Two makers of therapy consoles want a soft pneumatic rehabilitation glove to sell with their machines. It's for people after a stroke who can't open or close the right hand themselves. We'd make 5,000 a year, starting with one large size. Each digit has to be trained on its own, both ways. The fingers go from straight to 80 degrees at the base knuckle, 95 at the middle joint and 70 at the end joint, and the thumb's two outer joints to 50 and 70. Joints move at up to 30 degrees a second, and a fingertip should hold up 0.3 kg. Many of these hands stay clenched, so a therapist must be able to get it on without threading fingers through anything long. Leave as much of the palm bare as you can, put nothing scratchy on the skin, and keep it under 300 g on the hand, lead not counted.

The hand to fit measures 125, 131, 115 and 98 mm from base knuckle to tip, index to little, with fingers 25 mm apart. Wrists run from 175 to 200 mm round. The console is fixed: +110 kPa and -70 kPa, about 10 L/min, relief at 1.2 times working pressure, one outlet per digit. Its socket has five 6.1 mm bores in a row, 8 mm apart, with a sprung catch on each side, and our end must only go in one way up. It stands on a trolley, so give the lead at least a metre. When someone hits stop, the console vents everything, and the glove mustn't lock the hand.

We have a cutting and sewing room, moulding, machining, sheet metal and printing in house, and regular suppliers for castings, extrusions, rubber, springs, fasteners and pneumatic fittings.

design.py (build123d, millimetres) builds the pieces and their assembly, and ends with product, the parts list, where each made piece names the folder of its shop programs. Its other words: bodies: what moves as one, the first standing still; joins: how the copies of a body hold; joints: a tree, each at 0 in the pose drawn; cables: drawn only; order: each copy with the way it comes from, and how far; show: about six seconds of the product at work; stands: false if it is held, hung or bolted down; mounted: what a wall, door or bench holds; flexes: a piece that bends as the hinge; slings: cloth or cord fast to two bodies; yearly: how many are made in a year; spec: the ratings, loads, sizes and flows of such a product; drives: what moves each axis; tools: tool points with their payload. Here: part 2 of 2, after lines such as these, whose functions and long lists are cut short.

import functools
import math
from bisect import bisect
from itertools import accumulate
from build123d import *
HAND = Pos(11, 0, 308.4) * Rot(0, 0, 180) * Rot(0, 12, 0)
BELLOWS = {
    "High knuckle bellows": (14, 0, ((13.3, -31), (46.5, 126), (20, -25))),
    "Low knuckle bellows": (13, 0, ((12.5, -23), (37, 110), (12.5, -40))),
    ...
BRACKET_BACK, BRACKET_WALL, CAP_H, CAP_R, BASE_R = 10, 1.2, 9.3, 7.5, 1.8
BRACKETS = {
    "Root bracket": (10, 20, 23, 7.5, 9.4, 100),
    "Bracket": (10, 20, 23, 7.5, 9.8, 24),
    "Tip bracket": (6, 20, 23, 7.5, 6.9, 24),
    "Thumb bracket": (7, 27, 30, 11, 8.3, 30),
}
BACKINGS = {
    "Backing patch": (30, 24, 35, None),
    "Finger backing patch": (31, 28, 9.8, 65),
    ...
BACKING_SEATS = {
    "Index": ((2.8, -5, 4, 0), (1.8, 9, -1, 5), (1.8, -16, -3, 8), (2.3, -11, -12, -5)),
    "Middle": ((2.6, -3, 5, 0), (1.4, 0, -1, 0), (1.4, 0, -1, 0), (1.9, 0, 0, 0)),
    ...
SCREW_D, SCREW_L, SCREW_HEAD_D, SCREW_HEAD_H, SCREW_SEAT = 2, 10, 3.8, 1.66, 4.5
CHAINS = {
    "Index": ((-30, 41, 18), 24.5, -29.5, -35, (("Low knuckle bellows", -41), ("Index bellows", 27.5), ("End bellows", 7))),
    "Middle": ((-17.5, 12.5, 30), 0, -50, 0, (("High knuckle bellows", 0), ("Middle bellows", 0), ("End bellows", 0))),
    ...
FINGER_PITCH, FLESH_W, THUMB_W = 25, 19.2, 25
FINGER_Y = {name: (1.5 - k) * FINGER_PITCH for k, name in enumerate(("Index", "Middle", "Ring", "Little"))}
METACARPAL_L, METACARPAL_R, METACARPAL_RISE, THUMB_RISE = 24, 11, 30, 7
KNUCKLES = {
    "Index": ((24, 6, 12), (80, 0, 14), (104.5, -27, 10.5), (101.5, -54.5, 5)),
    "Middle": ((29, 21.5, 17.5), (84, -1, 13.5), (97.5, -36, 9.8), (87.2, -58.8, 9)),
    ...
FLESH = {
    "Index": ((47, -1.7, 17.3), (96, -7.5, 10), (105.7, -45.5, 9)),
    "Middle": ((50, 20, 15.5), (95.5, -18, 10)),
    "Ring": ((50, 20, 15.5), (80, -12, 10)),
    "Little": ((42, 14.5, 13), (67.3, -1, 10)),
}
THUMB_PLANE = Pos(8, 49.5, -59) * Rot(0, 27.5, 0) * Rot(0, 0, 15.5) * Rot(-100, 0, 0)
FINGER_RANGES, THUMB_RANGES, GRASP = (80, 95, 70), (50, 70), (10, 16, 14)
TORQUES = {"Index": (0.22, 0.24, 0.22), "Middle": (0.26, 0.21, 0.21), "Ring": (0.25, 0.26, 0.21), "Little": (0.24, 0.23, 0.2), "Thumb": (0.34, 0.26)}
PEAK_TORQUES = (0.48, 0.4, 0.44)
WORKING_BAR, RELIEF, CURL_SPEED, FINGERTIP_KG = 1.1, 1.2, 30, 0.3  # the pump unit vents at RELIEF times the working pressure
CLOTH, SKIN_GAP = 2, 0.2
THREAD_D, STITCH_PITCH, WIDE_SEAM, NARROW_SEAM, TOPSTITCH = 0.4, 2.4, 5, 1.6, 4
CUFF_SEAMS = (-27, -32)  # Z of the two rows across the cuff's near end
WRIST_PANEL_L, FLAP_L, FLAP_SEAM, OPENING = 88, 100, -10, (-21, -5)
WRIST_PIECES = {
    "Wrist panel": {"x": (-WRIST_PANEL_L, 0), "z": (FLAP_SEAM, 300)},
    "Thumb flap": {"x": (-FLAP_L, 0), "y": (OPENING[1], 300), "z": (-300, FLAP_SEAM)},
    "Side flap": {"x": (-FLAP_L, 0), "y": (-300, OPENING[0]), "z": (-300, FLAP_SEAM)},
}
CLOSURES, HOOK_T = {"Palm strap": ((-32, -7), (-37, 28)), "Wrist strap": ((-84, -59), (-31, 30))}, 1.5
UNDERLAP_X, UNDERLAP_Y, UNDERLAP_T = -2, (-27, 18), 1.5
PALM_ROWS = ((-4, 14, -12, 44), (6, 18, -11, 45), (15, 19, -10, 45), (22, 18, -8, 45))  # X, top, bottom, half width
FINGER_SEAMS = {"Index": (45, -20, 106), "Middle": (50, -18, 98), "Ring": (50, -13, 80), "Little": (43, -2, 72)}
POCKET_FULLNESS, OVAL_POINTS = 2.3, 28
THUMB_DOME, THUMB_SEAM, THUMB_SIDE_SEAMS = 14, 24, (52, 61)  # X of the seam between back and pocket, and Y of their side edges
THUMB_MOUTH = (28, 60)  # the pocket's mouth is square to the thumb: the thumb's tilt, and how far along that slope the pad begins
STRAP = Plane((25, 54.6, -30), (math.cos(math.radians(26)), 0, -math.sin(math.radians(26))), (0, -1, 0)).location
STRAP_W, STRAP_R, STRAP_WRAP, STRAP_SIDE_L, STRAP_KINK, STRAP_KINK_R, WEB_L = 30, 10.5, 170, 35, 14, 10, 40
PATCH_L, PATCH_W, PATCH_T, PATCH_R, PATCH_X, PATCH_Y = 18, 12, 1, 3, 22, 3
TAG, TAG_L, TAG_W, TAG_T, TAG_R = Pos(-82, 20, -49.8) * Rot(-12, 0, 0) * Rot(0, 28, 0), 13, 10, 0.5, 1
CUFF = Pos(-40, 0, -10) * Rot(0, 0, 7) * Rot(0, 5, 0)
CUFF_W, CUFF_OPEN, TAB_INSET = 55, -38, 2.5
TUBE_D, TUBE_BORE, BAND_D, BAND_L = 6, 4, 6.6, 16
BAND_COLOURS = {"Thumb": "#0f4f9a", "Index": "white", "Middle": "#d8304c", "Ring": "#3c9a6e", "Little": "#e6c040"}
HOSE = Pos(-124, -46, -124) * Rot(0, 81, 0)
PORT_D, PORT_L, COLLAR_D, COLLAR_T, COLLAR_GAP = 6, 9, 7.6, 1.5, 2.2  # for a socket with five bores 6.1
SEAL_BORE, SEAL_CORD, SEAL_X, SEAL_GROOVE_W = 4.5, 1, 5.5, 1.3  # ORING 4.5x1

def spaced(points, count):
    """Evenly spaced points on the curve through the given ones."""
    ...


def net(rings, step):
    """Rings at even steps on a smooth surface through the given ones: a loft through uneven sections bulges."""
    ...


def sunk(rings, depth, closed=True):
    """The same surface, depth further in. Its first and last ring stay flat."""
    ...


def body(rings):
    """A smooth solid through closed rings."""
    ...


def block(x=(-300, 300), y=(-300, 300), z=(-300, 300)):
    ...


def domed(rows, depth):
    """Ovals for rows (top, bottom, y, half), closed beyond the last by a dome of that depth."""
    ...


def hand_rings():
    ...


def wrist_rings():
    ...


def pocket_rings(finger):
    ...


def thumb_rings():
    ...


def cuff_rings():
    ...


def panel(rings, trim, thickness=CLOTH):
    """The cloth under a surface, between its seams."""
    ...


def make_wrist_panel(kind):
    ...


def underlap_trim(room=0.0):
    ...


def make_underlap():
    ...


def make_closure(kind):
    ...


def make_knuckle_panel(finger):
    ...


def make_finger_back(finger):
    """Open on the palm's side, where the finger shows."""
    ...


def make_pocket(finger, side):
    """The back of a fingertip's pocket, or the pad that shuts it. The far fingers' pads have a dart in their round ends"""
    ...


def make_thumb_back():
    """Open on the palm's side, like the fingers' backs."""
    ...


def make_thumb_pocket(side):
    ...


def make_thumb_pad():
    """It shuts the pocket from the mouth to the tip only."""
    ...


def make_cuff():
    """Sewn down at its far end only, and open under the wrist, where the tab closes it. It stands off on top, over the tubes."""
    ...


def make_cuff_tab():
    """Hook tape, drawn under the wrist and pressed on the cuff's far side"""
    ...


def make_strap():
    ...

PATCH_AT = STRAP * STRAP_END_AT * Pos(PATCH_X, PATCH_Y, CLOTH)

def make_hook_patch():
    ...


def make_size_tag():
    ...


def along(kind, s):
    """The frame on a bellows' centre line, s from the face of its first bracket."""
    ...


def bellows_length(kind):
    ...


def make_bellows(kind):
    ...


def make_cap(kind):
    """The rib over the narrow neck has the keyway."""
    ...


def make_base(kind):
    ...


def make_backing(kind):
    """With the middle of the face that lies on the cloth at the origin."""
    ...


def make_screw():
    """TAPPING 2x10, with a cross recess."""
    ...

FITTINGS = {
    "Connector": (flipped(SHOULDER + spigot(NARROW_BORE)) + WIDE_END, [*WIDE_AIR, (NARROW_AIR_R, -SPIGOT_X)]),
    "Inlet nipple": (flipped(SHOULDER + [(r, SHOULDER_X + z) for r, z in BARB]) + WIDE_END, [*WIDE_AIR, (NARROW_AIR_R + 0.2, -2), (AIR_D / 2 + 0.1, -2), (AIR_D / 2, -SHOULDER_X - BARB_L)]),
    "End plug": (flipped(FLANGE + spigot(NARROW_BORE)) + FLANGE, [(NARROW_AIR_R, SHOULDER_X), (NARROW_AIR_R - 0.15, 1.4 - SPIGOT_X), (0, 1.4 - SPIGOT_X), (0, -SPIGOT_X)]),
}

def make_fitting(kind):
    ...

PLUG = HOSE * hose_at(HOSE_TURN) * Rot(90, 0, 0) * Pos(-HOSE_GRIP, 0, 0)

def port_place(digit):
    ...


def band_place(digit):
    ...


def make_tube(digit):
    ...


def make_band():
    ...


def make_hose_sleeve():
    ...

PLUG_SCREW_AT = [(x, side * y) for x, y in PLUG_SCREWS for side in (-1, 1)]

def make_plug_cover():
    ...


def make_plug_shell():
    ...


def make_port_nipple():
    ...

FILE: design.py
def make_seal():
    with BuildPart() as seal:
        Torus((SEAL_BORE + SEAL_CORD) / 2, SEAL_CORD / 2)
    return seal.part


# ======== the wearer's hand, which carries the axes
def bone(a, b, width):
    """Flesh between two knuckles (X, Z, radius), about Y = 0."""
    (x0, z0, r0), (x1, z1, r1) = a, b
    run = math.hypot(x1 - x0, z1 - z0)
    lean = (r0 - r1) / run
    with BuildPart() as flesh:
        with BuildSketch(Plane((x0, 0, z0), (x1 - x0, 0, z1 - z0), (0, -1, 0))):
            Circle(r0)
            with Locations((run, 0)):
                Circle(r1)
            Polygon(*((x + r * lean, side * r * math.sqrt(1 - lean**2)) for x, r, side in ((0, r0, -1), (run, r1, -1), (run, r1, 1), (0, r0, 1))), align=None)
        extrude(amount=width / 2, both=True)
        fillet(flesh.edges().group_by(Axis.Y)[0] + flesh.edges().group_by(Axis.Y)[-1], min(width / 2, r0, r1) - 0.4)
    return flesh.part


def skeleton(digit):
    """The root of a digit's metacarpal, then its knuckles and its tip."""
    (x, z, _), rise = KNUCKLES[digit][0], math.radians(THUMB_RISE if digit == "Thumb" else METACARPAL_RISE)
    return ((x - METACARPAL_L * math.cos(rise), z - METACARPAL_L * math.sin(rise), METACARPAL_R), *KNUCKLES[digit])


def digit_bones(digit):
    """Metacarpal and phalanges, in the digit's plane. Each begins inside the knuckle of the one before."""
    joints, width = skeleton(digit), THUMB_W if digit == "Thumb" else FLESH_W

    def inside(knuckle):
        return (*knuckle[:2], knuckle[2] - 0.7)

    bones = [bone(inside(a), b, width - 0.5 * k) for k, (a, b) in enumerate(zip(joints, joints[1:]))]
    for k, thick in enumerate(FLESH.get(digit, ()), 1):
        bones[k] = bone(inside(joints[k]), inside(thick), width - 0.5 * k - 0.5) + bone(thick, joints[k + 1], width - 0.5 * k)
    return bones


def make_phalanx(digit, k):
    before, own = digit_bones(digit)[k - 1 : k + 1]
    with BuildPart() as phalanx:
        add(own)
        add(before, mode=Mode.SUBTRACT)
    return phalanx.part


def make_forearm():
    bones = [digit_plane(digit) * digit_bones(digit)[0] for digit in CHAINS]
    with BuildPart() as hand:
        add(body(sunk(hand_rings(), CLOTH + SKIN_GAP)).intersect(block(x=(-300, -SKIN_GAP))))
        add(panel(wrist_rings(), underlap_trim(SKIN_GAP), CLOTH + UNDERLAP_T + SKIN_GAP), mode=Mode.SUBTRACT)
        add(body(domed([((x, top), (x, bottom), 0, half) for x, top, bottom, half in PALM_ROWS], 6)))
        add(bones)
        with BuildSketch(Plane(STRAP * Pos(-WEB_L / 2 + STRAP_R, 0, CLOTH + STRAP_R) * Rot(90, 0, 0))):
            SlotOverall(WEB_L - 2 * SKIN_GAP, 2 * STRAP_R - 2 * SKIN_GAP)
        extrude(amount=STRAP_W / 2 - 2, both=True)
    return hand.part


# ======== places
def digit_plane(digit):
    """The frame in whose XZ plane a digit curls."""
    return THUMB_PLANE if digit == "Thumb" else Pos(0, FINGER_Y[digit], 0)


def flexion(digit, k):
    """How far joint k is bent as drawn."""
    joints = skeleton(digit)
    tilts = [math.degrees(math.atan2(a[1] - b[1], b[0] - a[0])) for a, b in zip(joints, joints[1:])]
    return round(tilts[k + 1] - tilts[k])


def chain(digit):
    """The places of a digit's brackets and of its bellows, from the root to the tip."""
    at, yaw, tilt, roll, arches = CHAINS[digit]
    place = Pos(at) * Rot(0, 0, yaw) * Rot(0, tilt, 0)
    brackets, bellows = [place * Rot(roll, 0, 0)], []
    for kind, twist in arches:
        bellows.append(place * Pos(BRACKET_BACK, 0, 0) * Rot(twist, 0, 0))
        place = bellows[-1] * along(kind, bellows_length(kind) + BRACKET_BACK)
        brackets.append(place * Rot(BELLOWS[kind][1], 0, 0))
    return brackets, bellows


def bracket_kinds(digit):
    return ("Root bracket", "Bracket", "Thumb bracket") if digit == "Thumb" else ("Root bracket", "Bracket", "Bracket", "Tip bracket")


def backing_kinds(digit):
    wide, narrow, tip, domed, nail = BACKINGS
    return {"Thumb": [wide, wide, domed], "Index": [domed, narrow, narrow, nail]}.get(digit, [wide, narrow, narrow, tip])


def bellows_kinds(digit):
    return [kind for kind, _ in CHAINS[digit][-1]]


def fitting_kinds(digit):
    return ["Inlet nipple", *["Connector"] * (len(bellows_kinds(digit)) - 1), "End plug"]


def slots(kinds, kind):
    """(digit, station) of each copy of one kind, digit by digit from the root to the tip."""
    return [(digit, k) for digit in CHAINS for k, name in enumerate(kinds(digit)) if name == kind]


def on_brackets(kinds, kind, piece):
    return [HAND * chain(digit)[0][k] * piece for digit, k in slots(kinds, kind)]


def between_brackets(kind):
    bellows = make_bellows(kind)
    return [HAND * chain(digit)[1][k] * bellows for digit, k in slots(bellows_kinds, kind)]


def backing_place(digit, k):
    front, *_, height, _ = BRACKETS[bracket_kinds(digit)[k]]
    depth, *turns = BACKING_SEATS[digit][k]
    return chain(digit)[0][k] * Pos((front - BRACKET_BACK) / 2, 0, -height - depth) * Rot(*turns)


def inside_cloth(kind):
    backing = make_backing(kind)
    return [HAND * backing_place(digit, k) * backing for digit, k in slots(backing_kinds, kind)]


STATIONS = [(digit, k) for digit in CHAINS for k in range(len(bracket_kinds(digit)))]
SCREW_PLACES = [chain(digit)[0][k] * Pos(0, side * BRACKETS[bracket_kinds(digit)[k]][3], SCREW_SEAT) for digit, k in STATIONS for side in (-1, 1)]
SCREW_PLACES += [PLUG * Pos(x, y, SCREW_SEAT) for x, y in PLUG_SCREW_AT]

if __name__ == "__main__":
    screw, band, nipple, seal = make_screw(), make_band(), make_port_nipple(), make_seal()
    assembly = Compound(children=[
        HAND * make_wrist_panel("Wrist panel"),  # Wrist panel-1
        HAND * make_wrist_panel("Thumb flap"),  # Thumb flap-1
        HAND * make_wrist_panel("Side flap"),  # Side flap-1
        HAND * make_underlap(),  # Underlap-1
        HAND * make_knuckle_panel("Index"),  # Index knuckle panel-1
        HAND * make_knuckle_panel("Middle"),  # Middle knuckle panel-1
        HAND * make_knuckle_panel("Ring"),  # Ring knuckle panel-1
        HAND * make_knuckle_panel("Little"),  # Little knuckle panel-1
        HAND * make_finger_back("Index"),  # Index back panel-1
        HAND * make_finger_back("Middle"),  # Middle back panel-1
        HAND * make_finger_back("Ring"),  # Ring back panel-1
        HAND * make_finger_back("Little"),  # Little back panel-1
        HAND * make_pocket("Index", "back"),  # Index pocket-1
        HAND * make_pocket("Middle", "back"),  # Middle pocket-1
        HAND * make_pocket("Ring", "back"),  # Ring pocket-1
        HAND * make_pocket("Little", "back"),  # Little pocket-1
        HAND * make_pocket("Index", "pad"),  # Index pad-1
        HAND * make_pocket("Middle", "pad"),  # Middle pad-1
        HAND * make_pocket("Ring", "pad"),  # Ring pad-1
        HAND * make_pocket("Little", "pad"),  # Little pad-1
        HAND * make_thumb_back(),  # Thumb back panel-1
        HAND * make_thumb_pocket("back"),  # Thumb pocket-1
        HAND * make_thumb_pad(),  # Thumb pad-1
        HAND * make_closure("Palm strap"),  # Palm strap-1
        HAND * make_closure("Wrist strap"),  # Wrist strap-1
        HAND * STRAP * make_strap(),  # Strap-1
        HAND * PATCH_AT * make_hook_patch(),  # Hook patch-1
        HAND * CUFF * make_cuff(),  # Cuff-1
        HAND * CUFF * make_cuff_tab(),  # Cuff tab-1
        HAND * TAG * make_size_tag(),  # Size tag-1
        *inside_cloth("Backing patch"),  # Backing patch
        *inside_cloth("Finger backing patch"),  # Finger backing patch
        *inside_cloth("Tip backing patch"),  # Tip backing patch
        *inside_cloth("Domed backing patch"),  # Domed backing patch
        *inside_cloth("Nail backing patch"),  # Nail backing patch
        *on_brackets(bracket_kinds, "Root bracket", make_base("Root bracket")),  # Root bracket base
        *on_brackets(bracket_kinds, "Bracket", make_base("Bracket")),  # Bracket base
        *on_brackets(bracket_kinds, "Tip bracket", make_base("Tip bracket")),  # Tip bracket base
        *on_brackets(bracket_kinds, "Thumb bracket", make_base("Thumb bracket")),  # Thumb bracket base
        *on_brackets(bracket_kinds, "Root bracket", make_cap("Root bracket")),  # Root bracket cap
        *on_brackets(bracket_kinds, "Bracket", make_cap("Bracket")),  # Bracket cap
        *on_brackets(bracket_kinds, "Tip bracket", make_cap("Tip bracket")),  # Tip bracket cap
        *on_brackets(bracket_kinds, "Thumb bracket", make_cap("Thumb bracket")),  # Thumb bracket cap
        *on_brackets(fitting_kinds, "Inlet nipple", Rot(0, 90, 0) * make_fitting("Inlet nipple")),  # Inlet nipple
        *on_brackets(fitting_kinds, "Connector", Rot(0, 90, 0) * make_fitting("Connector")),  # Connector
        *on_brackets(fitting_kinds, "End plug", Rot(0, 90, 0) * make_fitting("End plug")),  # End plug
        *between_brackets("High knuckle bellows"),  # High knuckle bellows
        *between_brackets("Low knuckle bellows"),  # Low knuckle bellows
        *between_brackets("Index bellows"),  # Index bellows
        *between_brackets("Middle bellows"),  # Middle bellows
        *between_brackets("Ring bellows"),  # Ring bellows
        *between_brackets("Little bellows"),  # Little bellows
        *between_brackets("End bellows"),  # End bellows
        *between_brackets("Thumb bellows"),  # Thumb bellows
        *[HAND * place * screw for place in SCREW_PLACES],  # Screw
        HAND * make_tube("Index"),  # Index tube-1
        HAND * make_tube("Middle"),  # Middle tube-1
        HAND * make_tube("Ring"),  # Ring tube-1
        HAND * make_tube("Little"),  # Little tube-1
        HAND * make_tube("Thumb"),  # Thumb tube-1
        HAND * band_place("Index") * band,  # Index band-1
        HAND * band_place("Middle") * band,  # Middle band-1
        HAND * band_place("Ring") * band,  # Ring band-1
        HAND * band_place("Little") * band,  # Little band-1
        HAND * band_place("Thumb") * band,  # Thumb band-1
        HAND * HOSE * make_hose_sleeve(),  # Lead sleeve-1
        HAND * PLUG * make_plug_shell(),  # Plug shell-1
        HAND * PLUG * make_plug_cover(),  # Plug cover-1
        *[HAND * port_place(digit) * nipple for digit in CHAINS],  # Port nipple
        *[HAND * port_place(digit) * Pos(0, 0, COLLAR_GAP / 2 + COLLAR_T + SEAL_X) * seal for digit in CHAINS],  # O-ring
        HAND * make_forearm(),  # Forearm-1
        HAND * digit_plane("Index") * make_phalanx("Index", 1),  # Index phalanx 1-1
        HAND * digit_plane("Index") * make_phalanx("Index", 2),  # Index phalanx 2-1
        HAND * digit_plane("Index") * make_phalanx("Index", 3),  # Index phalanx 3-1
        HAND * digit_plane("Middle") * make_phalanx("Middle", 1),  # Middle phalanx 1-1
        HAND * digit_plane("Middle") * make_phalanx("Middle", 2),  # Middle phalanx 2-1
        HAND * digit_plane("Middle") * make_phalanx("Middle", 3),  # Middle phalanx 3-1
        HAND * digit_plane("Ring") * make_phalanx("Ring", 1),  # Ring phalanx 1-1
        HAND * digit_plane("Ring") * make_phalanx("Ring", 2),  # Ring phalanx 2-1
        HAND * digit_plane("Ring") * make_phalanx("Ring", 3),  # Ring phalanx 3-1
        HAND * digit_plane("Little") * make_phalanx("Little", 1),  # Little phalanx 1-1
        HAND * digit_plane("Little") * make_phalanx("Little", 2),  # Little phalanx 2-1
        HAND * digit_plane("Little") * make_phalanx("Little", 3),  # Little phalanx 3-1
        HAND * digit_plane("Thumb") * make_phalanx("Thumb", 1),  # Thumb phalanx 1-1
        HAND * digit_plane("Thumb") * make_phalanx("Thumb", 2),  # Thumb phalanx 2-1
    ])


# ======== names of the copies
def copy(kinds, digit, k, suffix=""):
    kind = kinds(digit)[k]
    return f"{kind}{suffix}-{slots(kinds, kind).index((digit, k)) + 1}"


def base_of(digit, k):
    return copy(bracket_kinds, digit, k, " base")


def backing_of(digit, k):
    return copy(backing_kinds, digit, k)


def cap_of(digit, k):
    return copy(bracket_kinds, digit, k, " cap")


def fitting_of(digit, k):
    return copy(fitting_kinds, digit, k)


def bellows_of(digit, k):
    return copy(bellows_kinds, digit, k)


def screws_of(digit, k):
    return [f"Screw-{2 * STATIONS.index((digit, k)) + n}" for n in (1, 2)]


def cloth_of(digit, k):
    """The panel that bridges joint k, and before the first joint the black one."""
    if k < 0:
        return "Thumb flap-1" if digit == "Thumb" else "Wrist panel-1"
    return f"{digit} {(('back panel', 'pocket') if digit == 'Thumb' else ('knuckle panel', 'back panel', 'pocket'))[k]}-1"


def sewn_to(digit, k):
    """The panel under a base. The far fingers' tip brackets stand on the round end, which is part of the pad."""
    return f"{digit} pad-1" if k == 3 and digit != "Index" else cloth_of(digit, k - 1)


def link(digit, k):
    return f"{digit.lower()} phalanx {k}" if k else "hand"


def axis_name(digit, k):
    return f"knuckle of the wearer, {digit.lower()} {(('MCP', 'IP') if digit == 'Thumb' else ('MCP', 'PIP', 'DIP'))[k]}"


def point(place, x=0.0, y=0.0, z=0.0):
    return [round(v, 3) for v in (HAND * place * Pos(x, y, z)).position]


def way(place, x=0.0, y=0.0, z=0.0):
    return [round(v, 5) for v in (HAND * place * Pos(x, y, z)).position - (HAND * place).position]


def travel(digit, k):
    """From straight to the full curl, counted from the pose as drawn."""
    return [-flexion(digit, k), (THUMB_RANGES if digit == "Thumb" else FINGER_RANGES)[k] - flexion(digit, k)]


def curl(share, digits=CHAINS):
    """The pose of those digits at a share of their travel from straight."""
    return {axis_name(digit, k): round(travel(digit, k)[0] + share * (travel(digit, k)[1] - travel(digit, k)[0])) for digit, k in AXES if digit in digits}


def squeeze(digits):
    return {axis_name(digit, k): GRASP[k] for digit, k in AXES if digit in digits}


AXES = [(digit, k) for digit in CHAINS for k in range(len(bellows_kinds(digit)))]
PORTS = {digit: n + 1 for n, digit in enumerate(CHAINS)}
# Each pad, with the panel that it shuts and the joint that both bridge.
PADS = {f"{digit} pad-1": (digit, len(bellows_kinds(digit)) - 1) for digit in CHAINS}
BLUE, BLACK, NAVY = "#1c56d8 fabric", "#17161f fabric", "#2e2a48 fabric"


def made(name, material, finish):
    return {name: {"folder": name.lower().replace(" ", "_"), "material": material, "finish": finish}}


pieces = made("Cuff", "fabric", NAVY) | made("Cuff tab", "fabric", NAVY) | made("Size tag", "fabric", "white fabric")
for name in (*WRIST_PIECES, "Underlap", "Hook patch", *CLOSURES, *BACKINGS):
    pieces |= made(name, "fabric", BLACK)
for name in ("Strap", *(cloth_of(*axis)[:-2] for axis in AXES), *(pad[:-2] for pad in PADS)):
    pieces |= made(name, "fabric", BLUE)
for name in (*(f"{kind} {half}" for kind in BRACKETS for half in ("base", "cap")), "Plug shell", "Plug cover"):
    pieces |= made(name, "ABS", "white plastic")
for name in FITTINGS:
    pieces |= made(name, "PP", "white plastic")
for name in BELLOWS:
    pieces |= made(name, "TPU", "#262338 plastic")
# The bellows are thin and springy. The panels under them are limp, not springy: they stretch over a closing knuckle and wrinkle over an opening one
for name in (*BELLOWS, *(cloth_of(*axis)[:-2] for axis in AXES)):
    pieces[name]["flexible"] = True
pieces |= made("Port nipple", "brass C360", "brass")
pieces |= {
    "Screw": {"bought": "TAPPING 2x10", "finish": "blackened steel"},
    "O-ring": {"bought": "ORING 4.5x1", "material": "rubber NBR"},
    "Lead sleeve": {"bought": "neoprene cable sleeve 20 x 1.5", "material": "fabric", "finish": BLACK},
}
for digit in CHAINS:
    pieces[f"{digit} tube"] = {"bought": f"polyurethane air tube 6 x 4, 8 bar, cut for the {digit.lower()}", "material": "TPU", "finish": "#1c1b26 plastic", "tube": TUBE_D}
    pieces[f"{digit} band"] = {"bought": f"heat-shrink marker 6 x 16 for the {digit.lower()}", "material": "TPE", "finish": f"{BAND_COLOURS[digit]} plastic"}
WEARER = ["Forearm", *(f"{digit} phalanx {k + 1}" for digit, k in AXES)]
for name in WEARER:
    pieces[name] = {"bought": "jointed dummy hand, for the wearer's", "prop": True, "material": "silicone", "finish": "#e8b79c plastic"}

bodies = {"hand": ["Forearm-1"]}
for digit, k in AXES:
    bodies[link(digit, k + 1)] = [f"{digit} phalanx {k + 1}-1", cloth_of(digit, k), backing_of(digit, k + 1), base_of(digit, k + 1), cap_of(digit, k + 1), fitting_of(digit, k + 1), *screws_of(digit, k + 1)]
    bodies[link(digit, k)].append(bellows_of(digit, k))
for pad, (digit, k) in PADS.items():
    bodies[link(digit, k + 1)].append(pad)

# The free ends of the strap, the two hook tapes and the cuff tab hold by hook and loop, and the knuckle panels are also sewn edge to edge; neither is listed
joins = [[name, "Wrist panel-1", "sew"] for name in ("Thumb flap-1", "Side flap-1")] + [[name, "Side flap-1", "sew"] for name in ("Underlap-1", "Palm strap-1", "Wrist strap-1", "Cuff-1")]
joins += [["Strap-1", "Thumb flap-1", "sew"], ["Hook patch-1", "Strap-1", "sew"], ["Cuff tab-1", "Cuff-1", "sew"], ["Size tag-1", "Cuff tab-1", "sew"]]
joins += [[piece(*station), sewn_to(*station), "sew"] for station in STATIONS for piece in (base_of, backing_of)]
joins += [[pad, cloth_of(*axis), "sew"] for pad, axis in PADS.items()]
for digit, n in PORTS.items():
    joins += [[f"{digit} tube-1", fitting_of(digit, 0), "press"], [f"{digit} tube-1", f"Port nipple-{n}", "press"]]
    joins += [[f"{digit} band-1", f"{digit} tube-1", "press"]]  # shrunk on with hot air
for digit, k in AXES:
    joins += [[cloth_of(digit, k), cloth_of(digit, k - 1), "sew"]]
    joins += [[bellows_of(digit, k), fitting_of(digit, end), "press"] for end in (k, k + 1)]


def put(names, place, *direction, travel=30):
    return {"put": names, "from": way(place, *direction), "travel": travel}


def patched(digit, k):
    """A base from outside and its patch from inside."""
    return [put([piece(digit, k)], chain(digit)[0][k], 0, 0, side, travel=12) for piece, side in ((backing_of, -1), (base_of, 1))]


# Patches and bases are stitched on while the panels are still open; then the pads shut the pockets.
# The chains are built on the glove piece by piece; in truth each is pushed together with its tube on the bench and laid in whole.
# The wearer's hand goes in last, through the open palm. Straps, cuff and tag are listed where they are shut; they are stitched on with the flaps
order = [{"put": ["Wrist panel-1"]}, put(["Thumb flap-1", "Side flap-1"], Location(), 0, 0, -1), put(["Underlap-1"], Location(), 0, 0, 1, travel=10)]
order += [put([cloth_of(digit, k)], Location(), *((0, 0, -1) if k == 2 else (1, 0, 0))) for digit, k in AXES]
order += [step for station in STATIONS if sewn_to(*station) not in PADS for step in patched(*station)]
for pad, (digit, k) in PADS.items():
    if sewn_to(digit, k + 1) == pad:
        order += [{"group": pad[:-2], "steps": [{"put": [pad]}, *patched(digit, k + 1)]}]
    order += [put([f"@{pad[:-2]}" if sewn_to(digit, k + 1) == pad else pad], Location(), *((0, -1, 0) if digit == "Thumb" else (-1, 0, 0)), travel=15)]
for digit in CHAINS:
    brackets, arches = chain(digit)
    order += [put([fitting_of(digit, k)], place, 0, 0, 1, travel=12) for k, place in enumerate(brackets)]
    order += [{"put": [bellows_of(digit, k)], "in_place": "opened"} for k in range(len(arches))]
    order += [{"put": [f"{digit} tube-1"], "in_place": "threaded"}]
    for k, place in enumerate(brackets):
        order += [put([cap_of(digit, k)], place, 0, 0, 1, travel=12), put(screws_of(digit, k), place, 0, 0, 1, travel=15)]
order += [{"put": [f"{digit} band-1"], "along": f"{digit} tube-1"} for digit in CHAINS]
order += [{"put": ["Lead sleeve-1"], "in_place": "threaded"}]
for digit, n in PORTS.items():
    order += [put([f"Port nipple-{n}"], PLUG, 1, 0, 0), put([f"O-ring-{n}"], PLUG, 1, 0, 0)]
order += [put(["Plug shell-1"], PLUG, 0, 0, -1), put(["Plug cover-1"], PLUG, 0, 0, 1), put([f"Screw-{2 * len(STATIONS) + n + 1}" for n in range(len(PLUG_SCREW_AT))], PLUG, 0, 0, 1)]
order += [{"group": "wearer", "steps": [{"put": [f"{name}-1" for name in WEARER]}]}, {"put": ["@wearer"], "path": [way(Location(), *move) for move in ((-10, 0, -3), (-30, 0, -25), (0, 10, -130))]}]
order += [{"group": "strap", "steps": [{"put": ["Strap-1"]}, put(["Hook patch-1"], PATCH_AT, 0, 0, 1, travel=5)]}]
order += [{"put": [name], "in_place": "wound"} for name in ("Palm strap-1", "Wrist strap-1", "@strap", "Cuff-1", "Cuff tab-1")] + [put(["Size tag-1"], TAG, 0, 0, -1)]


# ======== stitching
def thread(finish, points, digit=None):
    """On the hand, or on whichever link of that digit lies under it."""
    joints = [(digit_plane(digit) * Pos(x, 0, z)).position for x, z, _ in KNUCKLES[digit]] if digit else []
    ways = [(b - a).normalized() for a, b in zip(points[:1] + points, points[1:] + points[-1:])]
    return {"d": THREAD_D, "finish": finish, "through": [[link(digit, sum((p - a).dot(b - a) > 0 for a, b in zip(joints, joints[1:]))), point(Location(), *p), way(Location(), *w)] for p, w in zip(points, ways)]}


def zigzag(left, right):
    count = round(2 * sum((b - a).length for a, b in zip(left, left[1:])) / STITCH_PITCH)
    return [pair[k % 2] for k, pair in enumerate(zip(spaced(left, count), spaced(right, count)))]


def crossing(lines, axis, value):
    """Where each of those lines first passes that X, Y or Z."""
    sides = [[tuple(p)["XYZ".index(axis)] - value for p in line] for line in lines]
    cuts = [next((a + (b - a) * (u / (u - v)) for a, b, u, v in zip(line, line[1:], side, side[1:]) if u * v < 0), None) for line, side in zip(lines, sides)]
    return [p for p in cuts if p is not None]


def side_seam(rings, axis, value, start=0):
    """Down one side of a pocket, round its end and up the other. The rings are taken from that point, which lies on the back."""
    rings = [ring[start:] + ring[: start + 1] for ring in net(rings, 0.5)]
    return zigzag(*(crossing(rings, axis, edge) + crossing([ring[::-1] for ring in rings[::-1]], axis, edge) for edge in (value - NARROW_SEAM / 2, value + NARROW_SEAM / 2)))


def round_seam(rings, x, above):
    """From the far side over the top, at that X."""
    ring = crossing(list(zip(*rings)), "X", x)
    return [p for p in ring[-len(ring) // 4 :] + ring[: -len(ring) // 4] if p.Z > above]


rails = [round_seam(wrist_rings(), side * WIDE_SEAM / 2, FLAP_SEAM) for side in (-1, 1)]
stitching = [thread("#27346e fabric", line) for line in (*rails, zigzag(*rails))]
stitching += [thread("#86aaf0 fabric", [p for p in side_seam(pocket_rings(finger), "X", seam) if p.Z < mouth], finger) for finger, (_, mouth, seam) in FINGER_SEAMS.items()]
stitching += [thread("#5f8cec fabric", [p for p in side_seam(thumb_rings(), "Y", THUMB_SIDE_SEAMS[1], OVAL_POINTS // 4) if p.X > THUMB_SEAM and (Rot(0, -THUMB_MOUTH[0], 0) * Pos(p)).position.X > THUMB_MOUTH[1]], "Thumb")]
stitching += [thread("#453f66 fabric", [(CUFF * Pos(p)).position for p in round_seam(cuff_rings(), x, CUFF_OPEN)]) for x in (-TOPSTITCH, TOPSTITCH - CUFF_W)]
across_cuff = [[p for p in crossing([ring[len(ring) // 2 - 3 :] for ring in cuff_rings()], "Z", z) if -CUFF_W < p.X < 0] for z in CUFF_SEAMS]
stitching += [thread("#453f66 fabric", [(CUFF * Pos(p)).position for p in row]) for row in across_cuff]
box = RectangleRounded(PATCH_L - 2, PATCH_W - 2, PATCH_R - 1).wire()
stitching += [thread("#1743b0 fabric", [(PATCH_AT * Pos(0, 0, -CLOTH) * Pos(box @ (k / 24))).position for k in range(25)])]

product = {
    "name": "Soft pneumatic rehabilitation glove, right hand",
    "yearly": 5000,
    "pieces": pieces,
    "bodies": bodies,
    "joins": joins,
    "joints": [{"name": axis_name(digit, k), "type": "hinge", "on": link(digit, k), "moves": link(digit, k + 1), "at": point(digit_plane(digit), KNUCKLES[digit][k][0], 0, KNUCKLES[digit][k][1]), "axis": way(digit_plane(digit), 0, 1, 0), "range": travel(digit, k), "flexes": cloth_of(digit, k)} for digit, k in AXES],
    # Panel, pad and bellows are each fast to two links. They stretch with the joint and don't stop it when taut
    "slings": [[name, link(digit, k), link(digit, k + 1)] for name, (digit, k) in ({piece(*axis): axis for axis in AXES for piece in (cloth_of, bellows_of)} | PADS).items()],
    # The bellows alone is the actuator, and the joints of one digit share its air. The panel, which takes the thrust, is named as the second part
    "drives": [{"joint": axis_name(digit, k), "by": [bellows_of(digit, k), cloth_of(digit, k)], "rated": TORQUES[digit][k], "peak": PEAK_TORQUES[k], "speed": CURL_SPEED} for digit, k in AXES],
    "tools": [{"on": base_of(digit, len(bellows_kinds(digit))), "at": point(digit_plane(digit), KNUCKLES[digit][-1][0], 0, KNUCKLES[digit][-1][1]), "payload_kg": FINGERTIP_KG} for digit in CHAINS],
    # Supply: air alone, +110 to -70 kPa and 10 L/min, from the pump unit, which has a cabinet of its own with the valves, pressure sensors, board and stop switch.
    # One port, one tube 6 x 4 and one finger valve for each digit, whose bellows are in series. The glove carries no wire, sensor or board: these strings are its sewing thread.
    "cables": stitching,
    "order": order,
    "show": [
        {"move": curl(0.1), "seconds": 1.7},  # vacuum opens the hand
        {"move": squeeze(FINGER_Y), "seconds": 2.2},  # pressure closes the fingers
        {"move": curl(0.3, FINGER_Y) | curl(0.5, ["Thumb"]), "seconds": 1.4},  # the thumb closes while the fingers open partway
        {"move": dict.fromkeys(curl(0), 0), "seconds": 1},
    ],
    "stands": False,
    "mounted": ["Forearm-1"],  # the glove is worn, and the wearer holds the arm up
    "spec": {
        "grams": 300,  # an estimate: 200 for the glove and 100 for the lead as drawn and its plug
        "flows": [{"of": "air", "bar": WORKING_BAR, "in": point(port_place(digit), 0, 0, PORT_L), "out": point(chain(digit)[0][-1], -BRACKET_BACK - 3), "bore": 2} for digit in CHAINS],
        "loads": [{"in": bellows_of(digit, k), "bar": round(RELIEF * WORKING_BAR, 2)} for digit, k in AXES],
    },
}
